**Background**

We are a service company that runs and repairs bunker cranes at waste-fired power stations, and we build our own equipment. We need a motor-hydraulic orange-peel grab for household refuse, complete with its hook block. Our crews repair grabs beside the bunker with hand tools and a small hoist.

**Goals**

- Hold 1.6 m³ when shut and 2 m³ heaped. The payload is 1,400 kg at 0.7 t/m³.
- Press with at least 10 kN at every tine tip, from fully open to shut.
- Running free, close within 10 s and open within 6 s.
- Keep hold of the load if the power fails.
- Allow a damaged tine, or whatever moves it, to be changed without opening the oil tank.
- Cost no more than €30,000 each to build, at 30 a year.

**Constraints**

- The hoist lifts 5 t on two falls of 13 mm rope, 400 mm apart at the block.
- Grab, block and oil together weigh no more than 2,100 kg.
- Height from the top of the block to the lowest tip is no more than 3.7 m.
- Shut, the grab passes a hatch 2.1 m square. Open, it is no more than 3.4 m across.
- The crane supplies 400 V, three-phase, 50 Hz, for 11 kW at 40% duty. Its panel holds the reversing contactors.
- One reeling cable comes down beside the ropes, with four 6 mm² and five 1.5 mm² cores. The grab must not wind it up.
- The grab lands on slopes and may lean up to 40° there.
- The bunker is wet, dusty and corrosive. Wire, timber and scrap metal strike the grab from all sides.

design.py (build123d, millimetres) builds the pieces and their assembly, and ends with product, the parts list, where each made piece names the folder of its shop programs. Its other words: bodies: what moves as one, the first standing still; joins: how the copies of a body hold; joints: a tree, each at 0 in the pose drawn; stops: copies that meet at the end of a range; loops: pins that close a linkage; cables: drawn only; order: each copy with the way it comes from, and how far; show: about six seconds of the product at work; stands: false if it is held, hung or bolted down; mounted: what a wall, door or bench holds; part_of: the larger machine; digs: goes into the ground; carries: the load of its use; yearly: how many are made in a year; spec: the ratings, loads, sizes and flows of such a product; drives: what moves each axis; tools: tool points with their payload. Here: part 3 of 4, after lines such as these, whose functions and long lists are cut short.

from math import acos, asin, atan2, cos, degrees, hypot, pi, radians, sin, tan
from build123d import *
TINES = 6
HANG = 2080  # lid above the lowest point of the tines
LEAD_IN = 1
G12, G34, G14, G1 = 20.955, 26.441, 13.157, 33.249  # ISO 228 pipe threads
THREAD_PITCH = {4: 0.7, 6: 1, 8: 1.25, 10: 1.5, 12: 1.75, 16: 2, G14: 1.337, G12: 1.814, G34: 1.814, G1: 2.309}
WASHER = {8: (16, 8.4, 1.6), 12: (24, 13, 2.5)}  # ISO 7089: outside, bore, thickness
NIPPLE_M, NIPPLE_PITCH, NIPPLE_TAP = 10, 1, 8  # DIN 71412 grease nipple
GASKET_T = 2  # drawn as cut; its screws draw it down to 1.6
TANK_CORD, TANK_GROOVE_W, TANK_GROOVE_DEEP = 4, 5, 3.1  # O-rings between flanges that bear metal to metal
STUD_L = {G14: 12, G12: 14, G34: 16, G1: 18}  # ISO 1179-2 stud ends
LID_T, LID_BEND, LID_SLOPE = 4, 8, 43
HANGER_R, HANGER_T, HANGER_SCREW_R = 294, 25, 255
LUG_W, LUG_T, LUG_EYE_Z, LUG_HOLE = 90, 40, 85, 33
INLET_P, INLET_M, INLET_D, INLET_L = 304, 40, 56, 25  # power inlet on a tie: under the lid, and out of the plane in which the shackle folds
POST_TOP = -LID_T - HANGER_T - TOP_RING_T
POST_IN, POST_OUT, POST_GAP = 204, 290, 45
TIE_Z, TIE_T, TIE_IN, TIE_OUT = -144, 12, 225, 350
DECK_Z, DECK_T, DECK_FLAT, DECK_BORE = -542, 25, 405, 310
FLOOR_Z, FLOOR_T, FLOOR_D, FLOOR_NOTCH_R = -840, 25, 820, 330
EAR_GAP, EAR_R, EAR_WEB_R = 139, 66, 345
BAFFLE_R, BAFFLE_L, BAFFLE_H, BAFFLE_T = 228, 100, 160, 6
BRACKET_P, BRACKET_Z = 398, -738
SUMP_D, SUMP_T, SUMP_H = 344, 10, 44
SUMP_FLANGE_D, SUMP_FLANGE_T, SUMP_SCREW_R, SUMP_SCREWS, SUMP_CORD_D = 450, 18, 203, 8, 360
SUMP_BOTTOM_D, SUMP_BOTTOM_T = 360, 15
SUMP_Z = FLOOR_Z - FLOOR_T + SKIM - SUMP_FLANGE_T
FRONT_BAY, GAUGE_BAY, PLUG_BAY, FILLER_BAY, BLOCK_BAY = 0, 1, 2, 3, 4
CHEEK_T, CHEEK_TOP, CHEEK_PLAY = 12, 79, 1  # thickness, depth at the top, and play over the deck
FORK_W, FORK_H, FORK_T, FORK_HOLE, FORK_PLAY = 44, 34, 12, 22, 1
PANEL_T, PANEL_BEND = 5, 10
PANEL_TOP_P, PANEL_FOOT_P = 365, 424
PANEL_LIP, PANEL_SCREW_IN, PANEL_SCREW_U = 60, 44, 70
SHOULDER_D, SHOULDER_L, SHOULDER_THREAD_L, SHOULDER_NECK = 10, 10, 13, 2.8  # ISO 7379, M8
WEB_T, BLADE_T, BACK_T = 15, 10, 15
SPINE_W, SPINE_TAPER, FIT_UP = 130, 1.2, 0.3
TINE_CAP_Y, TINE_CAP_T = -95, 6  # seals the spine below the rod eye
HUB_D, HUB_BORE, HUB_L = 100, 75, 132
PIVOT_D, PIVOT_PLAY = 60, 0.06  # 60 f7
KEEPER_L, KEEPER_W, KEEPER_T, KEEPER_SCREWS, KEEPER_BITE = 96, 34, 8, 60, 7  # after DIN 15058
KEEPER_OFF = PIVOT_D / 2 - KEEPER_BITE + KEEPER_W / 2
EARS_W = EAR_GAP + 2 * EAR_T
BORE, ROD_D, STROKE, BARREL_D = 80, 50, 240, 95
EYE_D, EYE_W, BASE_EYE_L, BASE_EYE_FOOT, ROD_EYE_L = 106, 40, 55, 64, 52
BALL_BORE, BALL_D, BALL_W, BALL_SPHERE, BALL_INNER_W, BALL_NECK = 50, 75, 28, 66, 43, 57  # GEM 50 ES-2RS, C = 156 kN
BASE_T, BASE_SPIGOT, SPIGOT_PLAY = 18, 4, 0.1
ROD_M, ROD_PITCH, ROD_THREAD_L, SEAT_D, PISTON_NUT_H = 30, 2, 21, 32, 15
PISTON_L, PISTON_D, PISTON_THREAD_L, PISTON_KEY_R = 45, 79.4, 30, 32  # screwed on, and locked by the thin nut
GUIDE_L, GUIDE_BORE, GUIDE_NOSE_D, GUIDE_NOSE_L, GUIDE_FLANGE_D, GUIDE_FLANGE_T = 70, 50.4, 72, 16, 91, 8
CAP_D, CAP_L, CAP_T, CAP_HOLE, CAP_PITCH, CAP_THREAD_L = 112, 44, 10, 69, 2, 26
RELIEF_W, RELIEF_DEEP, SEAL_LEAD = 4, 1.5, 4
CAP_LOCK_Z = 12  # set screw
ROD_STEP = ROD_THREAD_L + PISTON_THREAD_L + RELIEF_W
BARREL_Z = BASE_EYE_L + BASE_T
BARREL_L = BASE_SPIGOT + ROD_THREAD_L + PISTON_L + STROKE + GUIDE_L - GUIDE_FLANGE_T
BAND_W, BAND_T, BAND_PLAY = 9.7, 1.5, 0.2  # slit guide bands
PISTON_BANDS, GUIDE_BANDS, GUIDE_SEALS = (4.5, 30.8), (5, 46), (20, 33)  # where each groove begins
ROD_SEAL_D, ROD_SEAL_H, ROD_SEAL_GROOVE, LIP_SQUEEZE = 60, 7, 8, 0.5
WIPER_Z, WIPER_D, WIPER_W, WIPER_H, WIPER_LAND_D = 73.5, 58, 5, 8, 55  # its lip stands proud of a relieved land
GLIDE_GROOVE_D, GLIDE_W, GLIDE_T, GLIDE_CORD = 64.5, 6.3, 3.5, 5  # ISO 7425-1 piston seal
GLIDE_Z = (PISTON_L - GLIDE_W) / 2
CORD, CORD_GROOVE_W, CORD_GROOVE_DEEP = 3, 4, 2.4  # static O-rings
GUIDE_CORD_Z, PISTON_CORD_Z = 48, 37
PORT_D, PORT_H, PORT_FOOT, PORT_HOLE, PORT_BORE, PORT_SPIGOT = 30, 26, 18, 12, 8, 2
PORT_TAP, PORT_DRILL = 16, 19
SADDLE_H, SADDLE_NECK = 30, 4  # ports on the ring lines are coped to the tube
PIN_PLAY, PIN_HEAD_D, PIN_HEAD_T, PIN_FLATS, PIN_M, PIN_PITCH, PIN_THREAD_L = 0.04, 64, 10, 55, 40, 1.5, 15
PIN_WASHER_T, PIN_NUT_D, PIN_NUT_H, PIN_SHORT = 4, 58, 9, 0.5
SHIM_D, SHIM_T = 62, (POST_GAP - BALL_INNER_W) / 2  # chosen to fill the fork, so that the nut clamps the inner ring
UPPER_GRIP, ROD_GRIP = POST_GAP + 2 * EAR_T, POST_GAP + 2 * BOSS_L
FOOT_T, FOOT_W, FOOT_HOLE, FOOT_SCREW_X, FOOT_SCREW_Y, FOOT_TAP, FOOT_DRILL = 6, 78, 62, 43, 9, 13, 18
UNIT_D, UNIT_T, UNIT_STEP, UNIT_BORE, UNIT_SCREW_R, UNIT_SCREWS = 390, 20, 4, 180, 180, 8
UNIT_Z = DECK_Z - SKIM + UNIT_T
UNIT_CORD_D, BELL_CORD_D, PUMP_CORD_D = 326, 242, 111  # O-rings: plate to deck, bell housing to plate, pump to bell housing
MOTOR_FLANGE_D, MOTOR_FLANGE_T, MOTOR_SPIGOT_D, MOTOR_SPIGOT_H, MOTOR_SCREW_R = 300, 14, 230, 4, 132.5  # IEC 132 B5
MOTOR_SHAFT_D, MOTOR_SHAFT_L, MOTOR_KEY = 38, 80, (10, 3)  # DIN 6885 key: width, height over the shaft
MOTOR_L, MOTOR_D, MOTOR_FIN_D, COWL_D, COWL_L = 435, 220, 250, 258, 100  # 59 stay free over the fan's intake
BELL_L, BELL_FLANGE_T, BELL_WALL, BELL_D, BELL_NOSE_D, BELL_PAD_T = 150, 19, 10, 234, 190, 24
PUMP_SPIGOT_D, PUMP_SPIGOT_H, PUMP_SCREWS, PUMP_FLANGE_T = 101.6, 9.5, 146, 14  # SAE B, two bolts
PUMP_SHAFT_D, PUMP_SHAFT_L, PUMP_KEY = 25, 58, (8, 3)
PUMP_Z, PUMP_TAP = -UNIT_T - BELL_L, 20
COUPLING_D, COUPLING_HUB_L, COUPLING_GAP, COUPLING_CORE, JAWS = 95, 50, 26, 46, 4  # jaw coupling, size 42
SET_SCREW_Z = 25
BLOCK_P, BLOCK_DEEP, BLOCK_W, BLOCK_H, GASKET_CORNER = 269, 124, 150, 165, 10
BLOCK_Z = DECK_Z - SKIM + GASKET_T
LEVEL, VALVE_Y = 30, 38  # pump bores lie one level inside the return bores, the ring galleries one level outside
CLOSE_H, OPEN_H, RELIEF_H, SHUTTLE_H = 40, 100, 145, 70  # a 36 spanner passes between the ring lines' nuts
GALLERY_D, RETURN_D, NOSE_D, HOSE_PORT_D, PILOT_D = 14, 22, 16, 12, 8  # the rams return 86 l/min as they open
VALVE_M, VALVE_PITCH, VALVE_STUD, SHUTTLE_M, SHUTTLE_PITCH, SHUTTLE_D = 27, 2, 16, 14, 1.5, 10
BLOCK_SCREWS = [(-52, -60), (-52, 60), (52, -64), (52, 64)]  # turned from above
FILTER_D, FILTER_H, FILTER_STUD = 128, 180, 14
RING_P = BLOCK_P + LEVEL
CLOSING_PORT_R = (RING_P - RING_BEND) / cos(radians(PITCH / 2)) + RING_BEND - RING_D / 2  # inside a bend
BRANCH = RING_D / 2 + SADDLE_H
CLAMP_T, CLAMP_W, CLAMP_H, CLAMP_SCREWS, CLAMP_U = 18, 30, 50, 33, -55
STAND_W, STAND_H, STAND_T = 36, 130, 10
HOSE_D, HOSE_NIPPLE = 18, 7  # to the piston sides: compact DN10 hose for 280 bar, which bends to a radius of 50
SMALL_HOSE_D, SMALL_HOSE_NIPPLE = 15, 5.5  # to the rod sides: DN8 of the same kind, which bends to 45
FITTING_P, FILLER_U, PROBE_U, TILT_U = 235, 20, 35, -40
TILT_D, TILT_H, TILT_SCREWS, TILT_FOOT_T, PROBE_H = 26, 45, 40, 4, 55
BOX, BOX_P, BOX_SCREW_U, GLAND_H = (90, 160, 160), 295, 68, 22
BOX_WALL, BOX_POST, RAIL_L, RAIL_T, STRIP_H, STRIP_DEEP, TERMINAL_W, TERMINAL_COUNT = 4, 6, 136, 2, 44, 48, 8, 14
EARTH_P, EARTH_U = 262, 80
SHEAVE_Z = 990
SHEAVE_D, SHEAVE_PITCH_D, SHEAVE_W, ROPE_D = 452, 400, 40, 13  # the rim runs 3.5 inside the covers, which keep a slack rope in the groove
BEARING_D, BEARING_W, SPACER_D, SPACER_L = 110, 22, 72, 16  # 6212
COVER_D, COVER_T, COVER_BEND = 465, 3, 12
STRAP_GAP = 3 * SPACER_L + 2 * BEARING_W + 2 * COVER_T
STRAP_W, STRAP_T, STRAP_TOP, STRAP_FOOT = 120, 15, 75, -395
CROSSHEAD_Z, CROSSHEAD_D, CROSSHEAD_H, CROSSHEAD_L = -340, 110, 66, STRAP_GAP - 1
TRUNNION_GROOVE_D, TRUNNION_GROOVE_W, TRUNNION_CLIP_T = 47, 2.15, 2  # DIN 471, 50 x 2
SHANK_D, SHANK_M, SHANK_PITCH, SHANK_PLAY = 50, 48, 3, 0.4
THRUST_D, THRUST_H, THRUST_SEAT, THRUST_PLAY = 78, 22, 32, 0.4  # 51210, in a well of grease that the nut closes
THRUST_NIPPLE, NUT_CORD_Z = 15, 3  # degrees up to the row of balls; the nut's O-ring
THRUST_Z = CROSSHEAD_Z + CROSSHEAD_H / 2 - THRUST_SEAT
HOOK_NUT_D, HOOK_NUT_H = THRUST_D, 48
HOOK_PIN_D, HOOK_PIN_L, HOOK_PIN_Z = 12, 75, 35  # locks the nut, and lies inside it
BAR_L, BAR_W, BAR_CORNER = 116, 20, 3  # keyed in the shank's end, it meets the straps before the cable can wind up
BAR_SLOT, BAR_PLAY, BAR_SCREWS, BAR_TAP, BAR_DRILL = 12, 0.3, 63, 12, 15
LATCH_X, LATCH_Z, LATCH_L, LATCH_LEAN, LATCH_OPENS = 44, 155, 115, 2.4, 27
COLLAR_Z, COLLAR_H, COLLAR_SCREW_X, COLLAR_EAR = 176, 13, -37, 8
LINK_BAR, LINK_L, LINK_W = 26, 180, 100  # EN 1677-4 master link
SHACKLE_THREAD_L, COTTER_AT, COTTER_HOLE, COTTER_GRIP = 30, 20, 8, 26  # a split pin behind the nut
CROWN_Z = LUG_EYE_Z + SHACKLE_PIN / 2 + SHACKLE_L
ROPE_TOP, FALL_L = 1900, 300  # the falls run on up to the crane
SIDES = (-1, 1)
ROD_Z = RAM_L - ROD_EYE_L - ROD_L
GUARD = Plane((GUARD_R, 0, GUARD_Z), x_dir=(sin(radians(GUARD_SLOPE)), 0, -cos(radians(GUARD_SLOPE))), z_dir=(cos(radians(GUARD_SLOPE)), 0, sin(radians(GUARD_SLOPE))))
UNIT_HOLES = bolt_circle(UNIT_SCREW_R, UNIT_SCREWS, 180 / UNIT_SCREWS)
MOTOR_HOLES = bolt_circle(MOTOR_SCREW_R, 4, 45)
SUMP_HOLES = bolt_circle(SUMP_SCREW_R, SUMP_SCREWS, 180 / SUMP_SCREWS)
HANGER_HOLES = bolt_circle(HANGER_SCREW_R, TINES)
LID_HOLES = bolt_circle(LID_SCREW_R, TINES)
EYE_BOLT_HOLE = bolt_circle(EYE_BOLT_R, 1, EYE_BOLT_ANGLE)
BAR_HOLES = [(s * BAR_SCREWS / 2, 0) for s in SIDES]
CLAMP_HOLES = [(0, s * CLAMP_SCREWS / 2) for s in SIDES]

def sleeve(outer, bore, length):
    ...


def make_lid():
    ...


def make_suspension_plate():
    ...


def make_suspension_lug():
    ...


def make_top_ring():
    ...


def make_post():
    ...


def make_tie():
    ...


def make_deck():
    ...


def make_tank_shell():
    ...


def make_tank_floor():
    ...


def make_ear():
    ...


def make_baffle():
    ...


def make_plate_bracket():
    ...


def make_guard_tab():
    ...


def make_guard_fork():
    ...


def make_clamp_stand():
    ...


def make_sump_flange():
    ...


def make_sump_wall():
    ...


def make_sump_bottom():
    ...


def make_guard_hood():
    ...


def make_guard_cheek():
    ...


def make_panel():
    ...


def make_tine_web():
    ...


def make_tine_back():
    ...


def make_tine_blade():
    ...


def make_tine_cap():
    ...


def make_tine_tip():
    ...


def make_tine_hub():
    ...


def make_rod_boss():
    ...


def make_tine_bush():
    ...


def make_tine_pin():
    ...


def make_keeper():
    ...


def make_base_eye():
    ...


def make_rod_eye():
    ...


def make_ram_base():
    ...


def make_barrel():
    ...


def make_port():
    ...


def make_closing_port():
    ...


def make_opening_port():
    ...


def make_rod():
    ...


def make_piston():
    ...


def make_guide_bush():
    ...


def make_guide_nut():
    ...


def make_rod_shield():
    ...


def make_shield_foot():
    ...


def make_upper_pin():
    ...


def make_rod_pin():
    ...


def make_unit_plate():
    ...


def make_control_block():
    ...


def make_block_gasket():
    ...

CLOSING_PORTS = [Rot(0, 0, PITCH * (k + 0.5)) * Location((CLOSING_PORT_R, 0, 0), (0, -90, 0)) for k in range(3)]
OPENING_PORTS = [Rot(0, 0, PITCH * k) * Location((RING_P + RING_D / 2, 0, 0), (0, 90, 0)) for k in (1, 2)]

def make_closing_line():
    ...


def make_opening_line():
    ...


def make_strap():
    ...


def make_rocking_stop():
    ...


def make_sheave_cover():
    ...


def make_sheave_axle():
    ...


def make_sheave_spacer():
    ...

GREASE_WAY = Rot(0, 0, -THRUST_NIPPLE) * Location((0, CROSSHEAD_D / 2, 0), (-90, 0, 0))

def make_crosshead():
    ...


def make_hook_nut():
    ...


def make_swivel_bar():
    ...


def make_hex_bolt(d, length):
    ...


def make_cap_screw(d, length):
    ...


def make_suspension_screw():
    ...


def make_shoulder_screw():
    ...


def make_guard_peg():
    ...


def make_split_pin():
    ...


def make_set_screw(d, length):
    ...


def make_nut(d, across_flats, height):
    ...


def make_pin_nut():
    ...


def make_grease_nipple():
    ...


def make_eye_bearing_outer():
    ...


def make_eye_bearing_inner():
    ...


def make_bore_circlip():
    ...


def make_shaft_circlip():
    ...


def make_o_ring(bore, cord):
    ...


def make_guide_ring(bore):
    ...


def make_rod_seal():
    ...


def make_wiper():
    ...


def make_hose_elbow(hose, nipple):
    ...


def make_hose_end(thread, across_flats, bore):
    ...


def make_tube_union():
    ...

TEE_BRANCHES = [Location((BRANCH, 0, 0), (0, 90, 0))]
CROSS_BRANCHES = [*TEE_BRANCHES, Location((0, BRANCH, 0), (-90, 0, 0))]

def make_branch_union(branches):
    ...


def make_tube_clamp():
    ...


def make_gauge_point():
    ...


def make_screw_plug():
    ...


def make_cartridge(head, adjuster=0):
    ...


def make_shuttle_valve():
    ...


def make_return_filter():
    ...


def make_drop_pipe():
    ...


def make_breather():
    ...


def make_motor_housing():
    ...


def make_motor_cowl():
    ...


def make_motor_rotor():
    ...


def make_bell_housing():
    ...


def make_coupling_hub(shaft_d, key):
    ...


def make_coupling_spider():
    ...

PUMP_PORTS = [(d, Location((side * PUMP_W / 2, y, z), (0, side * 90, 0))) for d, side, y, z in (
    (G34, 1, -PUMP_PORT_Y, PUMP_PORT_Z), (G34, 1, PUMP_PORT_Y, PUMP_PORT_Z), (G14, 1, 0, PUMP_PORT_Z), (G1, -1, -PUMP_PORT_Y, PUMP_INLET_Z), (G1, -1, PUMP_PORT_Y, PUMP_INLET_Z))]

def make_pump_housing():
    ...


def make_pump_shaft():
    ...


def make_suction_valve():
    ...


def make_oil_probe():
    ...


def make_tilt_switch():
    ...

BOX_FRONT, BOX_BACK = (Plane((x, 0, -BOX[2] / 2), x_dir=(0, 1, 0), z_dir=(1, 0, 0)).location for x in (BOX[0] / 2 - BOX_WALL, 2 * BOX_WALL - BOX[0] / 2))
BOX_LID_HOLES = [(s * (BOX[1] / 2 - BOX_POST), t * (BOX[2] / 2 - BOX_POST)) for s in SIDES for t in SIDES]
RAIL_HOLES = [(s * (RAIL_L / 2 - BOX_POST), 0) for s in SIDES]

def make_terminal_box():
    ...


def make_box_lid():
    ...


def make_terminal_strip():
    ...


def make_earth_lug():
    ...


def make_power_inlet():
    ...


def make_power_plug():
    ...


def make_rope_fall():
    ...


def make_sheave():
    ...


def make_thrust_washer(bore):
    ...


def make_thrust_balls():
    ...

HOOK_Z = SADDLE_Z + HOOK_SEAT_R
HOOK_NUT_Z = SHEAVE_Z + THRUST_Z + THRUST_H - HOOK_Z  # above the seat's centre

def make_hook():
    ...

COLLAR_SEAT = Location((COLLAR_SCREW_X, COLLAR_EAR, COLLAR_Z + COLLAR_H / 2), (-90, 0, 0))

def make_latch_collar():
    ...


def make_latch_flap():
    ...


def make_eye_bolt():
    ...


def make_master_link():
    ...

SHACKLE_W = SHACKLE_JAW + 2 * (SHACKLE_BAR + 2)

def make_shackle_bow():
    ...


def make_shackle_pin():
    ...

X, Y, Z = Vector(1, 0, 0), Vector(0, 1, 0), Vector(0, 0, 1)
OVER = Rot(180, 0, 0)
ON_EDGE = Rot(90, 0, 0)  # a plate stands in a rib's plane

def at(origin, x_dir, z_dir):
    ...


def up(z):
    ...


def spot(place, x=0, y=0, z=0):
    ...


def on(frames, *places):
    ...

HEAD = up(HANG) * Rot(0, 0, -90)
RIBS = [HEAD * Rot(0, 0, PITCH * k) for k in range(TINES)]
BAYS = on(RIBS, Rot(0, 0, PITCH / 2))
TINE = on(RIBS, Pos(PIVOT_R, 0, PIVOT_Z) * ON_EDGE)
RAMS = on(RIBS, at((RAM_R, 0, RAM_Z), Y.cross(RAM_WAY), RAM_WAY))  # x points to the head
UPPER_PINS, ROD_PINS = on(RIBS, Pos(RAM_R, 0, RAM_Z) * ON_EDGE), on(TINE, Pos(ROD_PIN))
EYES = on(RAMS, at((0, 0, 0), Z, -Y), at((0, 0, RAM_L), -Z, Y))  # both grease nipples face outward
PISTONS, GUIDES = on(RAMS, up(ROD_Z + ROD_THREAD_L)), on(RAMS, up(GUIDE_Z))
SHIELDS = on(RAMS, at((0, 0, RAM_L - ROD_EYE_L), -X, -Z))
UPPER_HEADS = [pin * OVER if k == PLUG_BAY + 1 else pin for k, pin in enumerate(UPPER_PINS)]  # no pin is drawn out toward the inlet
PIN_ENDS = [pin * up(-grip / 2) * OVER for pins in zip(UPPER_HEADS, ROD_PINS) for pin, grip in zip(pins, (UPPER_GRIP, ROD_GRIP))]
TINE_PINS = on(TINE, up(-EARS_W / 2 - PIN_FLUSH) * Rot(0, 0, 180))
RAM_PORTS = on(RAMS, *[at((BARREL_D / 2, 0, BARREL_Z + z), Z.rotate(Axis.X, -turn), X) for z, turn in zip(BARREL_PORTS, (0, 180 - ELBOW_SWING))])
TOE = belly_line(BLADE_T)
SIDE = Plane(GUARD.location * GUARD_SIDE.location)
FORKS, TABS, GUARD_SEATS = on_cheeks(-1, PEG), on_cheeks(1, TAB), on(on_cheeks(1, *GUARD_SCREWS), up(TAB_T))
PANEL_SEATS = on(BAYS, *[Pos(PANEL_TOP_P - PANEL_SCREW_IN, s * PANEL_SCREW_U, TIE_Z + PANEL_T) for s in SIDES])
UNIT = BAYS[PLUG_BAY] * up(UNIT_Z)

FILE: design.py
BELL, PUMP = (BAYS[BLOCK_BAY] * up(UNIT_Z + z) for z in (-UNIT_T, PUMP_Z))
MOTOR_HUB, PUMP_HUB = UNIT * up(-MOTOR_SHAFT_L) * OVER, UNIT * up(-MOTOR_SHAFT_L - COUPLING_GAP) * Rot(0, 0, 180 / JAWS)
BLOCK = BAYS[BLOCK_BAY] * Pos(BLOCK_P, 0, BLOCK_Z)
CLOSING, OPENING = (on([BAYS[BLOCK_BAY] * up(BLOCK_Z + h)], Location(), OVER) for h in (CLOSE_H, OPEN_H))
TEE, CROSS = (BAYS[GAUGE_BAY] * Pos(RING_P, 0, BLOCK_Z + h) * ON_EDGE for h in (CLOSE_H, OPEN_H))
STANDS = [BAYS[(BLOCK_BAY + k) % TINES] * at((RING_P, CLAMP_U, BLOCK_Z), Y, X) for k in (1, 2, -1, -2)]
CLAMPS = on(STANDS, Pos(0, CLOSE_H), Pos(0, OPEN_H))
CLOSING_ELBOWS = on(RIBS, at((CLOSING_PORT_R - SADDLE_H, 0, BLOCK_Z + CLOSE_H), Z, -X))
OPENING_ELBOWS = [bay * at((BLOCK_P + BLOCK_DEEP / 2 if k == BLOCK_BAY else RING_P + BRANCH, 0, BLOCK_Z + OPEN_H), Z, X) for k, bay in enumerate(BAYS)]
BLOCK_ENDS = [BLOCK * Pos(-LEVEL, y) * OVER for y in (-VALVE_Y, VALVE_Y, 0)]
PUMP_ENDS = [PUMP * port for _, port in PUMP_PORTS]
INLET = BAYS[PLUG_BAY] * Pos(INLET_P, 0, TIE_Z)
TERMINALS = BAYS[PLUG_BAY] * up(TIE_Z - TIE_T)
TERMINAL_BOX = TERMINALS * Pos(BOX_P, 0)
EARTH = BAYS[PLUG_BAY] * at((EARTH_P, EARTH_U, DECK_Z), -X, Z)
PROBE, TILT = (BAYS[PLUG_BAY] * Pos(FITTING_P, u, DECK_Z) for u in (PROBE_U, TILT_U))
HOOK_BLOCK = up(HANG + SHEAVE_Z)
CHEEKS = [HOOK_BLOCK * at((0, 0, 0), -Z, s * Y) for s in SIDES]  # x down, z along the axle
CROSSHEAD = HOOK_BLOCK * at((0, 0, CROSSHEAD_Z), Z, Y)
HOOK_NUT = up(HANG + HOOK_Z + HOOK_NUT_Z)
LATCH = HEAD * Pos(LATCH_X, 0, HOOK_Z + LATCH_Z) * ON_EDGE * Rot(0, 0, LATCH_LEAN - 90)
SHACKLE = up(HANG + LUG_EYE_Z)
KEEPERS = on(TINE, Pos(-KEEPER_OFF, 0, EARS_W / 2)) + on(CHEEKS, Pos(KEEPER_OFF, 0, STRAP_GAP / 2 + STRAP_T))


def valves(*seats):
    return [BLOCK * at((BLOCK_DEEP / 2, s * VALVE_Y, h), Z, X) for s, h in seats]


PLACES = {
    "Lid": [HEAD],
    "Lid screw": [HEAD * Pos(hole) for hole in LID_HOLES],
    "Eye bolt": [HEAD * Pos(hole) for hole in EYE_BOLT_HOLE],
    "Suspension plate": [HEAD * up(-LID_T - HANGER_T)],
    "Suspension lug": [SHACKLE * at((0, 0, 0), -Z, Y)],
    "Suspension screw": [HEAD * Pos(*hole, -LID_T - LEAD_IN) for hole in HANGER_HOLES],
    "Top ring": [HEAD * up(POST_TOP)],
    "Post": on(UPPER_PINS, up(POST_GAP / 2), up(-UPPER_GRIP / 2)),
    "Tie": on(BAYS, up(TIE_Z - TIE_T)),
    "Deck": [HEAD * up(DECK_Z - DECK_T)],
    "Tank shell": [BAYS[FRONT_BAY] * up(FLOOR_Z)],
    "Tank floor": [HEAD * up(FLOOR_Z - FLOOR_T)],
    "Ear": on(TINE, up(EAR_GAP / 2), up(-EARS_W / 2)),
    "Baffle": [BAYS[BLOCK_BAY + s] * Pos(BAFFLE_R, BAFFLE_T / 2, FLOOR_Z) * ON_EDGE for s in SIDES],
    "Plate bracket": [BAYS[FRONT_BAY] * Pos(BRACKET_P, 0, BRACKET_Z)],
    "Guard tab": TABS,
    "Guard fork": on(FORKS, up(FORK_PLAY)),
    "Clamp stand": on(STANDS, up(-CLAMP_T - STAND_T)),
    "Sump O-ring": [HEAD * up(SUMP_Z + SUMP_FLANGE_T - TANK_GROOVE_DEEP / 2)],
    "Sump flange": [HEAD * up(SUMP_Z)],
    "Sump wall": [HEAD * up(SUMP_Z - SUMP_H)],
    "Sump bottom": [HEAD * up(SUMP_Z - SUMP_H - SUMP_BOTTOM_T)],
    "Sump screw": [HEAD * Pos(*hole, SUMP_Z) * OVER for hole in SUMP_HOLES],
    "Screw plug": [HEAD * up(SUMP_Z - SUMP_H - SUMP_BOTTOM_T) * OVER],
    "Guard hood": on(RIBS, GUARD.location),
    "Guard cheek": on(RIBS, SIDE.location * up(-CHEEK_T), at(*[Vector(v.X, -v.Y, v.Z) for v in (SIDE.origin, SIDE.x_dir, -SIDE.z_dir)])),
    "Panel": on(BAYS, Pos(PANEL_TOP_P, 0, TIE_Z + PANEL_T)),
    "Cover washer": PANEL_SEATS,
    "Panel screw": on(PANEL_SEATS, up(WASHER[8][2])),
    "Panel shoulder screw": on(BAYS, *[Pos(PANEL_FOOT_P - PANEL_SCREW_IN, s * PANEL_SCREW_U, DECK_Z - DECK_T) * OVER for s in SIDES]),
    "Guard peg": on(FORKS, up(-CHEEK_T)),
    "Guard washer": GUARD_SEATS,
    "Guard screw": on(GUARD_SEATS, up(WASHER[12][2])),
    "Tine web": on(TINE, *[Pos(0, -FIT_UP / 2, s * (SPINE_W - WEB_T) / 2) * Rot(s * SPINE_TAPER, 0, 0) for s in SIDES]),
    "Tine back": TINE,
    "Tine blade": TINE,
    "Tine cap": on(TINE, at((0, TINE_CAP_Y, 0), X, -Y)),
    "Tine tip": on(TINE, at(TOE @ 1, TOE % 1, Z.cross(TOE % 1))),
    "Tine hub": TINE,
    "Rod boss": on(ROD_PINS, OVER * up(POST_GAP / 2), up(POST_GAP / 2)),
    "Tine bush": on(TINE, up(-HUB_L / 2), OVER * up(-HUB_L / 2)),
    "Tine pin": TINE_PINS,
    "Keeper": KEEPERS,
    "Keeper screw": on(KEEPERS, *[Pos(0, s * KEEPER_SCREWS / 2, KEEPER_T) for s in SIDES]),
    "Pin nipple": on(TINE_PINS, OVER),
    "Base eye": EYES[::2],
    "Rod eye": EYES[1::2],
    "Eye bearing outer": EYES,
    "Eye bearing inner": EYES,
    "Bore circlip": on(EYES, up(BALL_W / 2), OVER * up(BALL_W / 2)),
    "Eye nipple": on(EYES, at((0, EYE_D / 2, 0), X, Y)),
    "Ram base": on(RAMS, up(BASE_EYE_L)),
    "Barrel": on(RAMS, up(BARREL_Z)),
    "Port": RAM_PORTS,
    "Closing port": on(CLOSING, *CLOSING_PORTS),
    "Opening port": on(OPENING, *OPENING_PORTS),
    "Rod": on(RAMS, up(ROD_Z)),
    "Piston": PISTONS,
    "Piston nut": on(PISTONS, OVER),
    "Piston guide ring": on(PISTONS, *[up(z + BAND_PLAY / 2) for z in PISTON_BANDS]),
    "Piston seal": on(PISTONS, up(GLIDE_Z + BAND_PLAY / 2)),
    "Piston seal O-ring": on(PISTONS, up(PISTON_L / 2)),
    "Piston O-ring": on(PISTONS, up(PISTON_CORD_Z + CORD_GROOVE_W / 2)),
    "Guide bush": GUIDES,
    "Guide nut": on(GUIDES, up(GUIDE_L + CAP_T - CAP_L)),
    "Guide nut screw": on(GUIDES, at((0, BARREL_D / 2 + 8, GUIDE_L + CAP_T - CAP_L + CAP_LOCK_Z), X, Y)),
    "Guide O-ring": on(GUIDES, up(GUIDE_CORD_Z + CORD_GROOVE_W / 2)),
    "Rod guide ring": on(GUIDES, *[up(z + BAND_PLAY / 2) for z in GUIDE_BANDS]),

    "Rod seal": on(GUIDES, *[up(z + ROD_SEAL_GROOVE) * OVER for z in GUIDE_SEALS]),
    "Wiper": on(GUIDES, up(WIPER_Z)),
    "Rod shield": SHIELDS,
    "Shield foot": SHIELDS,
    "Shield screw": on(SHIELDS, *[Pos(FOOT_SCREW_X, s * FOOT_SCREW_Y, FOOT_T) for s in SIDES]),
    "Upper pin": on(UPPER_HEADS, up(UPPER_GRIP / 2) * OVER),
    "Rod pin": on(ROD_PINS, up(ROD_GRIP / 2) * OVER),
    "Eye shim": on([pin for pins in zip(UPPER_PINS, ROD_PINS) for pin in pins], up(BALL_INNER_W / 2), up(-POST_GAP / 2)),
    "Pin washer": PIN_ENDS,
    "Pin nut": on(PIN_ENDS, up(PIN_WASHER_T)),
    "Hose elbow": on(RAM_PORTS[::2], up(PORT_H)) + CLOSING_ELBOWS,
    "Small hose elbow": on(RAM_PORTS[1::2], up(PORT_H)) + OPENING_ELBOWS,
    "Unit O-ring": [UNIT * up(TANK_GROOVE_DEEP / 2 - UNIT_T)],
    "Unit plate": [UNIT],
    "Unit washer": [UNIT * Pos(hole) for hole in UNIT_HOLES],
    "Unit screw": [UNIT * Pos(*hole, WASHER[12][2]) for hole in UNIT_HOLES],
    "Motor housing": [UNIT],
    "Motor cowl": [UNIT * up(MOTOR_L)],
    "Motor rotor": [UNIT],
    "Motor screw": [UNIT * Pos(*hole, MOTOR_FLANGE_T) for hole in MOTOR_HOLES],
    "Bell housing": [BELL],
    "Bell O-ring": [BELL * up(TANK_GROOVE_DEEP / 2)],
    "Bell screw": [BELL * Pos(*hole, -BELL_FLANGE_T) * OVER for hole in MOTOR_HOLES],
    "Pump O-ring": [PUMP * up(CORD_GROOVE_DEEP / 2)],
    "Motor hub": [MOTOR_HUB],
    "Pump hub": [PUMP_HUB],
    "Coupling spider": [PUMP_HUB],
    "Set screw": [hub * at((d / 2 + key[1] + 16, 0, -SET_SCREW_Z), Z, X) for hub, d, key in ((MOTOR_HUB, MOTOR_SHAFT_D, MOTOR_KEY), (PUMP_HUB, PUMP_SHAFT_D, PUMP_KEY))],
    "Pump housing": [PUMP],
    "Pump shaft": [UNIT * up(PUMP_Z) * Rot(0, 0, 180 / JAWS)],
    "Pump screw": [PUMP * Pos(0, s * PUMP_SCREWS / 2, -PUMP_FLANGE_T) * OVER for s in SIDES],
    "Suction valve": PUMP_ENDS[3:],
    "Main hose end": PUMP_ENDS[:2] + BLOCK_ENDS[:2],
    "Pilot hose end": [PUMP_ENDS[2], BLOCK_ENDS[2]],
    "Block gasket": [BLOCK * up(-GASKET_T)],
    "Control block": [BLOCK],
    "Block screw": [BLOCK * Pos(*hole, BLOCK_H) for hole in BLOCK_SCREWS],
    "Check valve": valves((-1, CLOSE_H), (1, OPEN_H)),
    "Stop valve": valves((1, CLOSE_H), (-1, OPEN_H)),
    "Relief valve": valves((-1, RELIEF_H), (1, RELIEF_H)),
    "Shuttle valve": [BLOCK * at((-LEVEL, BLOCK_W / 2, SHUTTLE_H), X, Y)],
    "Return filter": [BLOCK * up(BLOCK_H)],
    "Drop pipe": [BAYS[BLOCK_BAY] * Pos(BLOCK_P, 0, DECK_Z - DECK_T) * OVER],
    "Tube union": on(CLOSING + OPENING, at((RING_P, BLOCK_W / 2, 0), X, Y)),
    "Closing line": CLOSING,
    "Opening line": OPENING,
    "Tube tee": [TEE],
    "Tube cross": [CROSS],
    "Gauge point": [TEE * TEE_BRANCHES[-1], CROSS * CROSS_BRANCHES[-1]],
    "Tube clamp": on(CLAMPS, OVER, Location()),
    "Clamp screw": on(CLAMPS, *[Pos(*hole, CLAMP_T) for hole in CLAMP_HOLES]),
    "Breather": [BAYS[FILLER_BAY] * Pos(FITTING_P, FILLER_U, DECK_Z)],
    "Oil probe": [PROBE],
    "Tilt switch": [TILT],
    "Tilt switch screw": [TILT * Pos(0, s * TILT_SCREWS / 2, TILT_FOOT_T) for s in SIDES],
    "Terminal box": [TERMINAL_BOX],
    "Terminal strip": [TERMINAL_BOX * BOX_BACK],
    "Rail screw": [TERMINAL_BOX * BOX_BACK * Pos(*hole, RAIL_T) for hole in RAIL_HOLES],
    "Box lid": [TERMINAL_BOX * BOX_FRONT],
    "Box lid screw": [TERMINAL_BOX * BOX_FRONT * Pos(*hole, BOX_WALL) for hole in BOX_LID_HOLES],
    "Box screw": [TERMINALS * Pos(BOX_P, s * BOX_SCREW_U, TIE_T) for s in SIDES],
    "Earth lug": [EARTH],
    "Earth screw": [EARTH * up(1.5)],
    "Power inlet": [INLET],
    "Inlet nut": [INLET * up(-TIE_T - BOX_WALL) * OVER],
    "Power plug": [INLET * up(28)],
    "Rope fall": [Pos(s * SHEAVE_PITCH_D / 2, 0, HANG + ROPE_TOP) for s in SIDES],
    "Strap": on(CHEEKS, up(STRAP_GAP / 2)),
    "Rocking stop": on(CHEEKS, at((-CROSSHEAD_Z, 0, STRAP_GAP / 2), -X, -Z)),
    "Sheave cover": on(CHEEKS, at((0, 0, STRAP_GAP / 2 - COVER_T), -X, -Z)),
    "Sheave axle": CHEEKS[:1],
    "Sheave": CHEEKS[:1],
    "Sheave bearing outer": on(CHEEKS, up(SPACER_L / 2)),
    "Sheave bearing inner": on(CHEEKS, up(SPACER_L / 2)),
    "Sheave spacer": on(CHEEKS, up(SPACER_L + BEARING_W)) + CHEEKS[:1],
    "Crosshead": [CROSSHEAD],
    "Crosshead nipple": [CROSSHEAD * GREASE_WAY],
    "Shaft circlip": on(CHEEKS, Pos(-CROSSHEAD_Z, 0, STRAP_GAP / 2 + STRAP_T + TRUNNION_GROOVE_W - TRUNNION_CLIP_T)),
    "Thrust housing washer": [HOOK_BLOCK * up(THRUST_Z)],
    "Thrust balls": [HOOK_BLOCK * up(THRUST_Z + THRUST_H / 2)],
    "Thrust shaft washer": [HOOK_NUT * OVER],
    "Hook": [HEAD * up(HOOK_Z)],
    "Latch collar": [HEAD * up(HOOK_Z)],
    "Latch flap": [LATCH],
    "Latch screw": [HEAD * up(HOOK_Z) * COLLAR_SEAT],
    "Hook nut": [HOOK_NUT],
    "Hook nut O-ring": [HOOK_NUT * up(NUT_CORD_Z + CORD_GROOVE_W / 2)],
    "Hook nut pin": [HOOK_NUT * at((0, -HOOK_PIN_L / 2, HOOK_PIN_Z), Z, Y)],
    "Swivel bar": [HOOK_NUT * up(HOOK_NUT_H)],
    "Swivel bar screw": [HOOK_NUT * Pos(*hole, HOOK_NUT_H + BAR_W) for hole in BAR_HOLES],
    "Master link": [at((0, 0, HANG + CROWN_Z + LINK_L / 2), Z, Y)],
    "Shackle bow": [SHACKLE * at((0, 0, 0), Y, X)],
    "Shackle pin": [SHACKLE * ON_EDGE],
    "Shackle nut": [SHACKLE * at((0, SHACKLE_W / 2, 0), X, Y)],
    "Split pin": [SHACKLE * Pos(0, SHACKLE_W / 2 + COTTER_AT, COTTER_GRIP / 2) * ON_EDGE],
}


def placed(name, piece):
    return [place * piece for place in PLACES[name]]


if __name__ == "__main__":
    assembly = Compound(children=[
        *placed("Lid", make_lid()),  # Lid
        *placed("Lid screw", make_hex_bolt(10, 20)),  # Lid screw
        *placed("Eye bolt", make_eye_bolt()),  # Eye bolt
        *placed("Suspension plate", make_suspension_plate()),  # Suspension plate
        *placed("Suspension lug", make_suspension_lug()),  # Suspension lug
        *placed("Suspension screw", make_suspension_screw()),  # Suspension screw
        *placed("Top ring", make_top_ring()),  # Top ring
        *placed("Post", make_post()),  # Post
        *placed("Tie", make_tie()),  # Tie
        *placed("Deck", make_deck()),  # Deck
        *placed("Tank shell", make_tank_shell()),  # Tank shell
        *placed("Tank floor", make_tank_floor()),  # Tank floor
        *placed("Ear", make_ear()),  # Ear
        *placed("Baffle", make_baffle()),  # Baffle
        *placed("Plate bracket", make_plate_bracket()),  # Plate bracket
        *placed("Guard tab", make_guard_tab()),  # Guard tab
        *placed("Guard fork", make_guard_fork()),  # Guard fork
        *placed("Clamp stand", make_clamp_stand()),  # Clamp stand
        *placed("Sump O-ring", make_o_ring(SUMP_CORD_D - TANK_CORD, TANK_CORD)),  # Sump O-ring
        *placed("Sump flange", make_sump_flange()),  # Sump flange
        *placed("Sump wall", make_sump_wall()),  # Sump wall
        *placed("Sump bottom", make_sump_bottom()),  # Sump bottom
        *placed("Sump screw", make_hex_bolt(12, 30)),  # Sump screw
        *placed("Screw plug", make_screw_plug()),  # Screw plug
        *placed("Guard hood", make_guard_hood()),  # Guard hood
        *placed("Guard cheek", make_guard_cheek()),  # Guard cheek
        *placed("Panel", make_panel()),  # Panel
        *placed("Cover washer", sleeve(*WASHER[8])),  # Cover washer
        *placed("Panel screw", make_hex_bolt(8, 16)),  # Panel screw
        *placed("Panel shoulder screw", make_shoulder_screw()),  # Panel shoulder screw
        *placed("Guard peg", make_guard_peg()),  # Guard peg
        *placed("Guard washer", sleeve(*WASHER[12])),  # Guard washer
        *placed("Guard screw", make_hex_bolt(12, 30)),  # Guard screw
        *placed("Tine web", make_tine_web()),  # Tine web
        *placed("Tine back", make_tine_back()),  # Tine back
        *placed("Tine blade", make_tine_blade()),  # Tine blade
        *placed("Tine cap", make_tine_cap()),  # Tine cap
        *placed("Tine tip", make_tine_tip()),  # Tine tip
        *placed("Tine hub", make_tine_hub()),  # Tine hub
        *placed("Rod boss", make_rod_boss()),  # Rod boss
        *placed("Tine bush", make_tine_bush()),  # Tine bush
        *placed("Tine pin", make_tine_pin()),  # Tine pin
        *placed("Keeper", make_keeper()),  # Keeper
        *placed("Keeper screw", make_hex_bolt(10, 25)),  # Keeper screw
        *placed("Pin nipple", make_grease_nipple()),  # Pin nipple
        *placed("Base eye", make_base_eye()),  # Base eye
        *placed("Rod eye", make_rod_eye()),  # Rod eye
        *placed("Eye bearing outer", make_eye_bearing_outer()),  # Eye bearing outer
        *placed("Eye bearing inner", make_eye_bearing_inner()),  # Eye bearing inner
        *placed("Bore circlip", make_bore_circlip()),  # Bore circlip
        *placed("Eye nipple", make_grease_nipple()),  # Eye nipple
        *placed("Ram base", make_ram_base()),  # Ram base
        *placed("Barrel", make_barrel()),  # Barrel
        *placed("Port", make_port()),  # Port
        *placed("Closing port", make_closing_port()),  # Closing port
        *placed("Opening port", make_opening_port()),  # Opening port
        *placed("Rod", make_rod()),  # Rod
        *placed("Piston", make_piston()),  # Piston
        *placed("Piston nut", make_nut(ROD_M, 46, PISTON_NUT_H)),  # Piston nut
        *placed("Piston guide ring", make_guide_ring(BORE - 2 * BAND_T)),  # Piston guide ring
        *placed("Piston seal", sleeve(BORE, BORE - 2 * GLIDE_T, GLIDE_W - BAND_PLAY)),  # Piston seal
        *placed("Piston seal O-ring", make_o_ring(64, GLIDE_CORD)),  # Piston seal O-ring
        *placed("Piston O-ring", make_o_ring(31.5, CORD)),  # Piston O-ring
        *placed("Guide bush", make_guide_bush()),  # Guide bush
        *placed("Guide nut", make_guide_nut()),  # Guide nut
        *placed("Guide nut screw", make_set_screw(6, 8)),  # Guide nut screw
        *placed("Guide O-ring", make_o_ring(74.5, CORD)),  # Guide O-ring
        *placed("Rod guide ring", make_guide_ring(ROD_D)),  # Rod guide ring
        *placed("Rod seal", make_rod_seal()),  # Rod seal
        *placed("Wiper", make_wiper()),  # Wiper
        *placed("Rod shield", make_rod_shield()),  # Rod shield
        *placed("Shield foot", make_shield_foot()),  # Shield foot
        *placed("Shield screw", make_cap_screw(8, 16)),  # Shield screw
        *placed("Upper pin", make_upper_pin()),  # Upper pin
        *placed("Rod pin", make_rod_pin()),  # Rod pin
        *placed("Eye shim", sleeve(SHIM_D, BALL_BORE + SPIGOT_PLAY, SHIM_T)),  # Eye shim
        *placed("Pin washer", sleeve(PIN_HEAD_D, PIN_M + 0.5, PIN_WASHER_T)),  # Pin washer
        *placed("Pin nut", make_pin_nut()),  # Pin nut
        *placed("Hose elbow", make_hose_elbow(HOSE_D, HOSE_NIPPLE)),  # Hose elbow
        *placed("Small hose elbow", make_hose_elbow(SMALL_HOSE_D, SMALL_HOSE_NIPPLE)),  # Small hose elbow
        *placed("Unit O-ring", make_o_ring(UNIT_CORD_D - TANK_CORD, TANK_CORD)),  # Unit O-ring
        *placed("Unit plate", make_unit_plate()),  # Unit plate
        *placed("Unit washer", sleeve(*WASHER[12])),  # Unit washer
        *placed("Unit screw", make_cap_screw(12, 35)),  # Unit screw
        *placed("Motor housing", make_motor_housing()),  # Motor housing
        *placed("Motor cowl", make_motor_cowl()),  # Motor cowl
        *placed("Motor rotor", make_motor_rotor()),  # Motor rotor
        *placed("Motor screw", make_cap_screw(12, 25)),  # Motor screw
        *placed("Bell housing", make_bell_housing()),  # Bell housing
        *placed("Bell O-ring", make_o_ring(BELL_CORD_D - TANK_CORD, TANK_CORD)),  # Bell O-ring
        *placed("Bell screw", make_cap_screw(12, 30)),  # Bell screw
        *placed("Pump O-ring", make_o_ring(PUMP_CORD_D - CORD, CORD)),  # Pump O-ring
        *placed("Motor hub", make_coupling_hub(MOTOR_SHAFT_D, MOTOR_KEY)),  # Motor hub
        *placed("Pump hub", make_coupling_hub(PUMP_SHAFT_D, PUMP_KEY)),  # Pump hub
        *placed("Coupling spider", make_coupling_spider()),  # Coupling spider
        *placed("Set screw", make_set_screw(8, 16)),  # Set screw
        *placed("Pump housing", make_pump_housing()),  # Pump housing
        *placed("Pump shaft", make_pump_shaft()),  # Pump shaft
        *placed("Pump screw", make_cap_screw(12, 30)),  # Pump screw
        *placed("Suction valve", make_suction_valve()),  # Suction valve
        *placed("Main hose end", make_hose_end(G34, 32, GALLERY_D)),  # Main hose end
        *placed("Pilot hose end", make_hose_end(G14, 17, 4)),  # Pilot hose end
        *placed("Block gasket", make_block_gasket()),  # Block gasket
        *placed("Control block", make_control_block()),  # Control block
        *placed("Block screw", make_cap_screw(10, 180)),  # Block screw
        *placed("Check valve", make_cartridge(10)),  # Check valve
        *placed("Stop valve", make_cartridge(18)),  # Stop valve
        *placed("Relief valve", make_cartridge(14, 26)),  # Relief valve
        *placed("Shuttle valve", make_shuttle_valve()),  # Shuttle valve
        *placed("Return filter", make_return_filter()),  # Return filter
        *placed("Drop pipe", make_drop_pipe()),  # Drop pipe
        *placed("Tube union", make_tube_union()),  # Tube union
        *placed("Closing line", make_closing_line()),  # Closing line
        *placed("Opening line", make_opening_line()),  # Opening line
        *placed("Tube tee", make_branch_union(TEE_BRANCHES)),  # Tube tee
        *placed("Tube cross", make_branch_union(CROSS_BRANCHES)),  # Tube cross
        *placed("Gauge point", make_gauge_point()),  # Gauge point
        *placed("Tube clamp", make_tube_clamp()),  # Tube clamp
        *placed("Clamp screw", make_cap_screw(6, 45)),  # Clamp screw
        *placed("Breather", make_breather()),  # Breather
        *placed("Oil probe", make_oil_probe()),  # Oil probe
        *placed("Tilt switch", make_tilt_switch()),  # Tilt switch
        *placed("Tilt switch screw", make_cap_screw(6, 12)),  # Tilt switch screw
        *placed("Terminal box", make_terminal_box()),  # Terminal box
        *placed("Terminal strip", make_terminal_strip()),  # Terminal strip
        *placed("Rail screw", make_cap_screw(4, 8)),  # Rail screw
        *placed("Box lid", make_box_lid()),  # Box lid
        *placed("Box lid screw", make_cap_screw(4, 12)),  # Box lid screw
        *placed("Box screw", make_cap_screw(6, 20)),  # Box screw
        *placed("Earth lug", make_earth_lug()),  # Earth lug
        *placed("Earth screw", make_hex_bolt(8, 12)),  # Earth screw
        *placed("Power inlet", make_power_inlet()),  # Power inlet
        *placed("Inlet nut", make_nut(INLET_M, 46, 5)),  # Inlet nut
        *placed("Power plug", make_power_plug()),  # Power plug
        *placed("Rope fall", make_rope_fall()),  # Rope fall
        *placed("Strap", make_strap()),  # Strap
        *placed("Rocking stop", make_rocking_stop()),  # Rocking stop
        *placed("Sheave cover", make_sheave_cover()),  # Sheave cover
        *placed("Sheave axle", make_sheave_axle()),  # Sheave axle
        *placed("Sheave", make_sheave()),  # Sheave
        *placed("Sheave bearing outer", sleeve(BEARING_D, 76.1, BEARING_W)),  # Sheave bearing outer
        *placed("Sheave bearing inner", sleeve(76, PIVOT_D, BEARING_W)),  # Sheave bearing inner
        *placed("Sheave spacer", make_sheave_spacer()),  # Sheave spacer
        *placed("Crosshead", make_crosshead()),  # Crosshead
        *placed("Crosshead nipple", make_grease_nipple()),  # Crosshead nipple
        *placed("Shaft circlip", make_shaft_circlip()),  # Shaft circlip
        *placed("Thrust housing washer", make_thrust_washer(SHANK_D + 2)),  # Thrust housing washer
        *placed("Thrust balls", make_thrust_balls()),  # Thrust balls
        *placed("Thrust shaft washer", make_thrust_washer(SHANK_D)),  # Thrust shaft washer
        *placed("Hook", make_hook()),  # Hook
        *placed("Latch collar", make_latch_collar()),  # Latch collar
        *placed("Latch flap", make_latch_flap()),  # Latch flap
        *placed("Latch screw", make_cap_screw(6, 16)),  # Latch screw
        *placed("Hook nut", make_hook_nut()),  # Hook nut
        *placed("Hook nut O-ring", make_o_ring(73, CORD)),  # Hook nut O-ring
        *placed("Hook nut pin", sleeve(HOOK_PIN_D, HOOK_PIN_D - 5, HOOK_PIN_L)),  # Hook nut pin
        *placed("Swivel bar", make_swivel_bar()),  # Swivel bar
        *placed("Swivel bar screw", make_cap_screw(6, 30)),  # Swivel bar screw
        *placed("Master link", make_master_link()),  # Master link
        *placed("Shackle bow", make_shackle_bow()),  # Shackle bow
        *placed("Shackle pin", make_shackle_pin()),  # Shackle pin
        *placed("Shackle nut", make_nut(ROD_M, 46, PISTON_NUT_H)),  # Shackle nut
        *placed("Split pin", make_split_pin()),  # Split pin
    ])


# ---- The product
YELLOW, BLACK = "#dd9c1c paint", "#26262b paint"
S355, CRMO, NBR = "structural steel S355", "alloy steel 42CrMo4", "rubber NBR"
EACH = range(TINES)


def every(*names):
    return [f"{name}-{n + 1}" for name in names for n in range(len(PLACES[name]))]


def of(k, *names, count=None):
    """The copies that belong to tine k."""
    return [f"{name}-{k * per + n + 1}" for name in names for per in [count or len(PLACES[name]) // TINES] for n in range(per)]


def place_of(copy):
    name, _, number = copy.rpartition("-")
    return PLACES[name][int(number) - 1]


def thread(male, d, pitch, z0, z1, place=Location()):
    return {"male": male, "d": d, "pitch": pitch or THREAD_PITCH[d], "from": spot(place, z=z0), "to": spot(place, z=z1)}


def stud(d, length=None, pitch=None):
    return {"threads": [thread(True, d, pitch, 0, -(length or STUD_L[d]))]}


def made(material, finish, *names):
    return {name: {"folder": name.lower().replace(" ", "_"), "material": material, "finish": finish} for name in names}


def bought(name, grams, material="steel", finish="zinc steel", **more):
    return {"bought": name, "grams": grams, "material": material, "finish": finish, **more}


MOTOR = "IEC induction motor 132M B5, 11 kW S3 40%, 1450 rpm, 400 V 21 A, IP55, with thermal protector"
PISTON_PUMP = "axial piston pump 36 cm3, either rotation, power regulated, SAE B, 280 bar"
COUPLING = "jaw coupling size 42, bores 38 and 25, 265 N m"
EYE_BEARING = "spherical plain bearing GEM 50 ES-2RS, 50 x 75 x 43"
BALL_BEARING = "ball bearing 6212-2RS, 60 x 110 x 22"
THRUST_BEARING = "thrust ball bearing 51210, 50 x 78 x 22"
SAFETY_LATCH = "spring-loaded hook latch with clamp collar for a 50 mm shank"
BOW_SHACKLE = "bow shackle 9.5 t with bolt, nut and cotter, EN 13889"
NIPPLE = bought("short cone-head lubricator M10x1", 7, **stud(NIPPLE_M, 5.5, NIPPLE_PITCH))

pieces = {
    **made(S355, YELLOW, "Lid", "Suspension plate", "Suspension lug", "Top ring", "Post", "Tie", "Deck", "Tank shell", "Tank floor", "Ear", "Baffle", "Plate bracket",
           "Guard tab", "Guard fork", "Clamp stand", "Sump flange", "Sump wall", "Sump bottom", "Guard hood", "Guard cheek", "Panel", "Tine web", "Tine back", "Tine blade", "Tine cap",
           "Tine hub", "Rod boss", "Base eye", "Rod eye", "Ram base", "Barrel", "Port", "Closing port", "Opening port", "Guide nut", "Rod shield", "Shield foot", "Unit plate"),
    **made("mild steel S235", YELLOW, "Closing line", "Opening line"),
    **made("steel DC01", YELLOW, "Sheave cover"),
    **made("wear steel 450 HB", "steel", "Tine tip"),
    **made("phosphor bronze", "bronze", "Tine bush"),
    **made(CRMO, "blackened steel", "Tine pin", "Upper pin", "Rod pin", "Sheave axle", "Crosshead", "Hook nut", "Swivel bar"),
    **made(CRMO, "chrome", "Rod"),
    **made("cast iron", "cast iron", "Piston", "Guide bush"),
    **made(S355, "zinc steel", "Keeper", "Control block", "Sheave spacer"),
    **made(S355, BLACK, "Strap", "Rocking stop"),
    **made(NBR, "black rubber", "Block gasket"),
    **{name: {"bought": size} for name, size in {
        "Lid screw": "ISO4017 M10x20", "Sump screw": "ISO4017 M12x30", "Guard screw": "ISO4017 M12x30", "Panel screw": "ISO4017 M8x16", "Keeper screw": "ISO4017 M10x25",
        "Earth screw": "ISO4017 M8x12", "Unit screw": "ISO4762 M12x35", "Motor screw": "ISO4762 M12x25", "Pump screw": "ISO4762 M12x30", "Block screw": "ISO4762 M10x180",
        "Clamp screw": "ISO4762 M6x45", "Shield screw": "ISO4762 M8x16", "Tilt switch screw": "ISO4762 M6x12", "Box screw": "ISO4762 M6x20", "Set screw": "ISO4026 M8x16",
        "Guide nut screw": "ISO4026 M6x8", "Latch screw": "ISO4762 M6x16", "Bell screw": "ISO4762 M12x30", "Swivel bar screw": "ISO4762 M6x30", "Guard peg": "ISO2338 16x26",
        "Cover washer": "ISO7089 M8", "Guard washer": "ISO7089 M12", "Unit washer": "ISO7089 M12",
        "Sump O-ring": "ORING 356x4", "Unit O-ring": "ORING 322x4", "Bell O-ring": "ORING 238x4", "Pump O-ring": "ORING 108x3", "Hook nut O-ring": "ORING 73x3",
        "Rail screw": "ISO4762 M4x8", "Box lid screw": "ISO4762 M4x12", "Piston seal O-ring": "ORING 64x5", "Piston O-ring": "ORING 31.5x3", "Guide O-ring": "ORING 74.5x3"}.items()},
    "Suspension screw": bought("countersunk socket screw M16 x 45, class 10.9", 75, **stud(16, 45)),
    "Screw plug": bought("screw plug G1/2 with captive NBR seal, 400 bar", 45, **stud(G12)),
    "Eye bolt": bought("eye bolt DIN580 M10, 230 kg", 93, **stud(10, 17)),
    "Panel shoulder screw": bought("shoulder screw 10 x 10, M8, ISO 7379, 12.9", 21, threads=[thread(True, 8, None, -SHOULDER_NECK, -SHOULDER_THREAD_L)]),
    "Split pin": bought("split pin 8 x 50 of the shackle bolt, its legs opened after fitting", 22, set=True),
    "Eye shim": bought("shim ring 50 x 62 x 1, DIN 988", 8, "steel", "steel"),
    "Latch collar": bought(SAFETY_LATCH, 175, threads=[thread(False, 6, None, -COLLAR_EAR - 1, -2 * COLLAR_EAR, COLLAR_SEAT)]),
    "Latch flap": bought(SAFETY_LATCH, 135, "steel", BLACK),
    "Pin nipple": NIPPLE,
    "Eye nipple": NIPPLE,
    "Crosshead nipple": NIPPLE,
    "Eye bearing outer": bought(EYE_BEARING, 260, "bearing steel 100Cr6", "blackened steel"),
    "Eye bearing inner": bought(EYE_BEARING, 340, "bearing steel 100Cr6", "blackened steel"),
    "Bore circlip": bought("bore circlip DIN 472 75 x 2.5, groove 78 x 2.65", 23, "spring steel", "blackened steel", flexible=True),
    "Shaft circlip": bought("shaft circlip DIN 471 50 x 2, groove 47 x 2.15", 10, "spring steel", "blackened steel", flexible=True),
    "Piston nut": bought("self-locking thin nut M30x2", 120, threads=[thread(False, ROD_M, ROD_PITCH, 0, PISTON_NUT_H)]),
    "Piston guide ring": bought("slit guide band 9.5 x 1.5 for an 80 mm bore", 8, "PTFE", "brown plastic", flexible=True),
    "Rod guide ring": bought("slit guide band 9.5 x 1.5 for a 50 mm rod", 5, "PTFE", "red plastic", flexible=True),
    "Piston seal": bought("piston seal 80 x 64.5 x 6.3, polyurethane slide ring, 400 bar", 6, "polyurethane rubber, 93 Shore A", "orange"),
    "Rod seal": bought("hydraulic rod seal 50 x 60 x 7, polyurethane u-cup, 400 bar", 6, "polyurethane rubber, 93 Shore A", "blue"),
    "Wiper": bought("rod wiper seal 50 x 58 x 8, groove 5 wide", 4, NBR, "black rubber"),
    "Pin washer": bought("hardened washer 40.5 x 64 x 4", 60),
    "Pin nut": bought("self-locking slotted nut M40x1.5", 90, threads=[thread(False, PIN_M, PIN_PITCH, 0, PIN_NUT_H)]),
    "Hose elbow": bought("hose end DN10, 90 degree swivel, G1/2 male, 330 bar", 210, **stud(G12)),
    "Small hose elbow": bought("hose end DN8, 90 degree swivel, G1/2 male, 330 bar", 195, **stud(G12)),
    "Main hose end": bought("hose end DN16, swivel, G3/4 male, 250 bar", 240, **stud(G34)),
    "Pilot hose end": bought("hose end DN5, swivel, G1/4 male, 400 bar", 70, **stud(G14)),
    "Motor housing": bought(MOTOR, 46000, "aluminium", "#3c5a78 paint"),
    "Motor cowl": bought(MOTOR, 1500, "steel", BLACK),
    "Motor rotor": bought(MOTOR, 24000, "steel", "steel"),
    "Bell housing": bought("oil-tight bell housing 300 x 150 for an SAE B pump, VDMA 24561", 5200, "aluminium", "aluminium",
                           threads=[thread(False, 12, None, -BELL_L, PUMP_TAP - BELL_L, Pos(0, s * PUMP_SCREWS / 2)) for s in SIDES]),
    **{name: bought(COUPLING, grams, "cast iron", "blackened steel", threads=[thread(False, 8, None, COUPLING_D / 2, d / 2, at((0, 0, -SET_SCREW_Z), Z, X))])
       for name, grams, d in (("Motor hub", 2200, MOTOR_SHAFT_D), ("Pump hub", 2500, PUMP_SHAFT_D))},
    "Coupling spider": bought(COUPLING, 90, "polyurethane rubber, 93 Shore A", "orange"),
    "Pump housing": bought(PISTON_PUMP, 16000, "cast iron", "dark grey paint", threads=[thread(False, d, None, 0, -PUMP_TAP, port) for d, port in PUMP_PORTS]),
    "Pump shaft": bought(PISTON_PUMP, 3400, "steel", "steel"),
    "Suction valve": bought("suction check valve G1 with strainer", 550, **stud(G1)),
    "Check valve": bought("check valve cartridge M27x2, 120 l/min, 350 bar", 230, **stud(VALVE_M, VALVE_STUD, VALVE_PITCH)),
    "Stop valve": bought("pilot-operated stop valve cartridge M27x2, 120 l/min, with safety relief at 210 bar", 290, **stud(VALVE_M, VALVE_STUD, VALVE_PITCH)),
    "Relief valve": bought("relief valve cartridge M27x2, set to 170 bar closing and 120 bar opening", 320, **stud(VALVE_M, VALVE_STUD, VALVE_PITCH)),
    "Shuttle valve": bought("shuttle valve cartridge M14x1.5, 350 bar", 40, **stud(SHUTTLE_M, 10, SHUTTLE_PITCH)),
    "Return filter": bought("spin-on return filter 10 um, 160 l/min, with built-in 2.5 bar bypass and G1 nipple", 1600, "steel", "white paint", **stud(G1, FILTER_STUD)),
    "Drop pipe": bought("steel pipe nipple DN20, 216 long, one end G3/4", 340, "steel", "steel", **stud(G34)),
    "Tube union": bought("cutting-ring stud union 22L G3/4, 250 bar", 190, **stud(G34)),
    "Tube tee": bought("cutting-ring union 22L with a G1/2 branch, 250 bar", 600, threads=[thread(False, G12, None, 0, -PORT_TAP, branch) for branch in TEE_BRANCHES]),
    "Tube cross": bought("cutting-ring union 22L with two G1/2 branches, 250 bar", 750, threads=[thread(False, G12, None, 0, -PORT_TAP, branch) for branch in CROSS_BRANCHES]),
    "Gauge point": bought("test coupling M16x2 with cap, G1/2", 110, **stud(G12)),
    "Tube clamp": bought("tube clamp half for 22 mm, DIN 3015", 16, "PP", "green plastic"),
    "Breather": bought("filler breather G3/4 with dipstick", 350, "steel", "black paint", **stud(G34)),
    "Oil probe": bought("oil temperature and level sensor G1/2, 24 V, M12 plug", 180, "stainless steel 304", "steel", **stud(G12)),
    "Tilt switch": bought("tilt switch set to 43 +/- 2 degrees, 24 V, M12 plug", 80, "PA6", "black plastic"),
    "Terminal box": bought("terminal box 160 x 160 x 90, IP66, with cable glands and brass inserts", 900, "PBT-GF30 V0", "grey plastic", threads=[
        *[thread(False, 6, None, 0, -12, Pos(0, s * BOX_SCREW_U)) for s in SIDES],
        *[thread(False, 4, None, 0, -12, BOX_FRONT * Pos(hole)) for hole in BOX_LID_HOLES],
        *[thread(False, 4, None, 0, -7, BOX_BACK * Pos(hole)) for hole in RAIL_HOLES]]),
    "Box lid": bought("enclosure lid 160 x 160, IP66", 155, "PBT-GF30 V0", "grey plastic"),
    "Terminal strip": bought("terminal block, fourteen terminals 6 mm2 on a rail, 400 V 32 A", 300, "PA6 V0", "beige plastic"),
    "Earth lug": bought("angled ring terminal 6 mm2, M8", 8, "copper", "tin"),
    "Power inlet": bought("keyed mains inlet 4 + 5 poles, 400 V 32 A, IP67", 220, "aluminium", "light grey paint", threads=[thread(True, INLET_M, 1.5, 0, -INLET_L), thread(True, 44, 2, 10, 28)]),
    "Inlet nut": bought("hex lock nut M40x1.5, 46 across flats, 5 high", 24, "brass", "nickel", threads=[thread(False, INLET_M, 1.5, 0, 5)]),
    "Power plug": bought("keyed mains plug 4 + 5 poles with strain relief, 400 V 32 A, IP67", 300, "aluminium", "light grey paint", threads=[thread(False, 44, 2, -15, 0)]),
    "Rope fall": bought("steel wire rope 13 mm, 6 x 36", 215, "steel", "dark grey steel"),

    "Sheave": bought("rope sheave 400 for 13 mm rope, DIN 15418", 21000, "cast iron", "dark grey paint"),
    "Sheave bearing outer": bought(BALL_BEARING, 520, "bearing steel 100Cr6", "steel"),
    "Sheave bearing inner": bought(BALL_BEARING, 270, "bearing steel 100Cr6", "steel"),
    "Thrust housing washer": bought(THRUST_BEARING, 137, "bearing steel 100Cr6", "steel"),
    "Thrust balls": bought(THRUST_BEARING, 93, "bearing steel 100Cr6", "steel"),
    "Thrust shaft washer": bought(THRUST_BEARING, 141, "bearing steel 100Cr6", "steel"),
    "Hook": bought("forged shank hook 5 t, seat 72, shank 50 with M48x3, cross hole and slot", 11000, "steel", "#3a3236 paint", threads=[thread(True, SHANK_M, SHANK_PITCH, HOOK_NUT_Z - 1, HOOK_NUT_Z + HOOK_NUT_H + BAR_SLOT)]),
    "Hook nut pin": bought("spring pin ISO 8752 12 x 75", 42, "spring steel", "blackened steel"),
    "Master link": bought("master link 26 x 180 x 100, grade 8, EN 1677-4", 2300, "steel", "#8c3038 paint"),
    "Shackle bow": bought(BOW_SHACKLE, 2700, "steel", YELLOW),
    "Shackle pin": bought("shackle bolt 32 x 136, drilled for its cotter", 1080, "steel", YELLOW, threads=[thread(True, ROD_M, 3.5, -SHACKLE_W / 2 + 1, -SHACKLE_W / 2 - SHACKLE_THREAD_L)]),
    "Shackle nut": bought("self-locking thin nut M30", 120, threads=[thread(False, ROD_M, 3.5, 0, PISTON_NUT_H)]),
}
pieces["Barrel"]["threads"] = [thread(True, BARREL_D, CAP_PITCH, BARREL_L, BARREL_L - CAP_THREAD_L)]
pieces["Guide nut"]["threads"] = [thread(False, BARREL_D, CAP_PITCH, 0, CAP_THREAD_L)]
pieces["Rod"]["threads"] = [thread(True, ROD_M, ROD_PITCH, 0, ROD_STEP - RELIEF_W)]
pieces["Piston"]["threads"] = [thread(False, ROD_M, ROD_PITCH, 0, PISTON_THREAD_L)]
for name, grip in (("Upper pin", UPPER_GRIP), ("Rod pin", ROD_GRIP)):
    pieces[name]["threads"] = [thread(True, PIN_M, PIN_PITCH, grip - PIN_SHORT + PIN_THREAD_L, grip - PIN_SHORT + RELIEF_W)]
pieces["Lid screw"]["finish"] = pieces["Guard peg"]["finish"] = YELLOW

GUIDE_RINGS = ("Rod guide ring", "Rod seal", "Wiper", "Guide O-ring")
PISTON_RINGS = ("Piston O-ring", "Piston seal O-ring", "Piston seal", "Piston guide ring")


def ram_elbows(k):
    return of(k, "Hose elbow", "Small hose elbow", count=1)


def eye_parts(n):
    return [f"Eye bearing outer-{n}", f"Bore circlip-{2 * n - 1}", f"Bore circlip-{2 * n}", f"Eye nipple-{n}"]


bodies = {
    "crane": every("Rope fall"),
    "hook block": every("Strap", "Rocking stop", "Sheave cover", "Sheave axle", "Sheave bearing inner", "Sheave spacer") + every("Keeper")[TINES:] + every("Keeper screw")[2 * TINES:],
    "sheave": every("Sheave", "Sheave bearing outer"),
    "crosshead": every("Crosshead", "Crosshead nipple", "Shaft circlip", "Thrust housing washer"),
    "thrust balls": every("Thrust balls"),
    "hook": every("Hook", "Hook nut", "Hook nut O-ring", "Hook nut pin", "Swivel bar", "Swivel bar screw", "Thrust shaft washer", "Latch collar", "Latch screw"),
    "latch": every("Latch flap"),
    "link": every("Master link", "Shackle bow", "Shackle pin", "Shackle nut", "Split pin"),  # the shackle also rocks in the link
    "rotor": every("Motor rotor", "Motor hub", "Pump hub", "Coupling spider", "Set screw", "Pump shaft"),
}
for k in EACH:
    bodies[f"tine {k + 1}"] = (of(k, "Tine web", "Tine back", "Tine blade", "Tine cap", "Tine tip", "Tine hub", "Rod boss", "Tine bush", "Rod pin")
                               + of(k, "Pin washer", "Pin nut", "Eye bearing inner")[1::2] + of(k, "Eye shim")[2:])
    bodies[f"barrel {k + 1}"] = of(k, "Barrel", "Ram base", "Base eye", "Guide bush", "Guide nut", "Guide nut screw", *GUIDE_RINGS) + of(k, "Port") + ram_elbows(k) + eye_parts(2 * k + 1)
    bodies[f"rod {k + 1}"] = of(k, "Rod", "Rod eye", "Piston", "Piston nut", "Rod shield", "Shield foot", "Shield screw", *PISTON_RINGS) + eye_parts(2 * k + 2)
bodies["head"] = [copy for copy in every(*PLACES) if not any(copy in body for body in bodies.values())]


def joined(kind, some, others):
    return [[a, b, kind] for a in some for b in others]
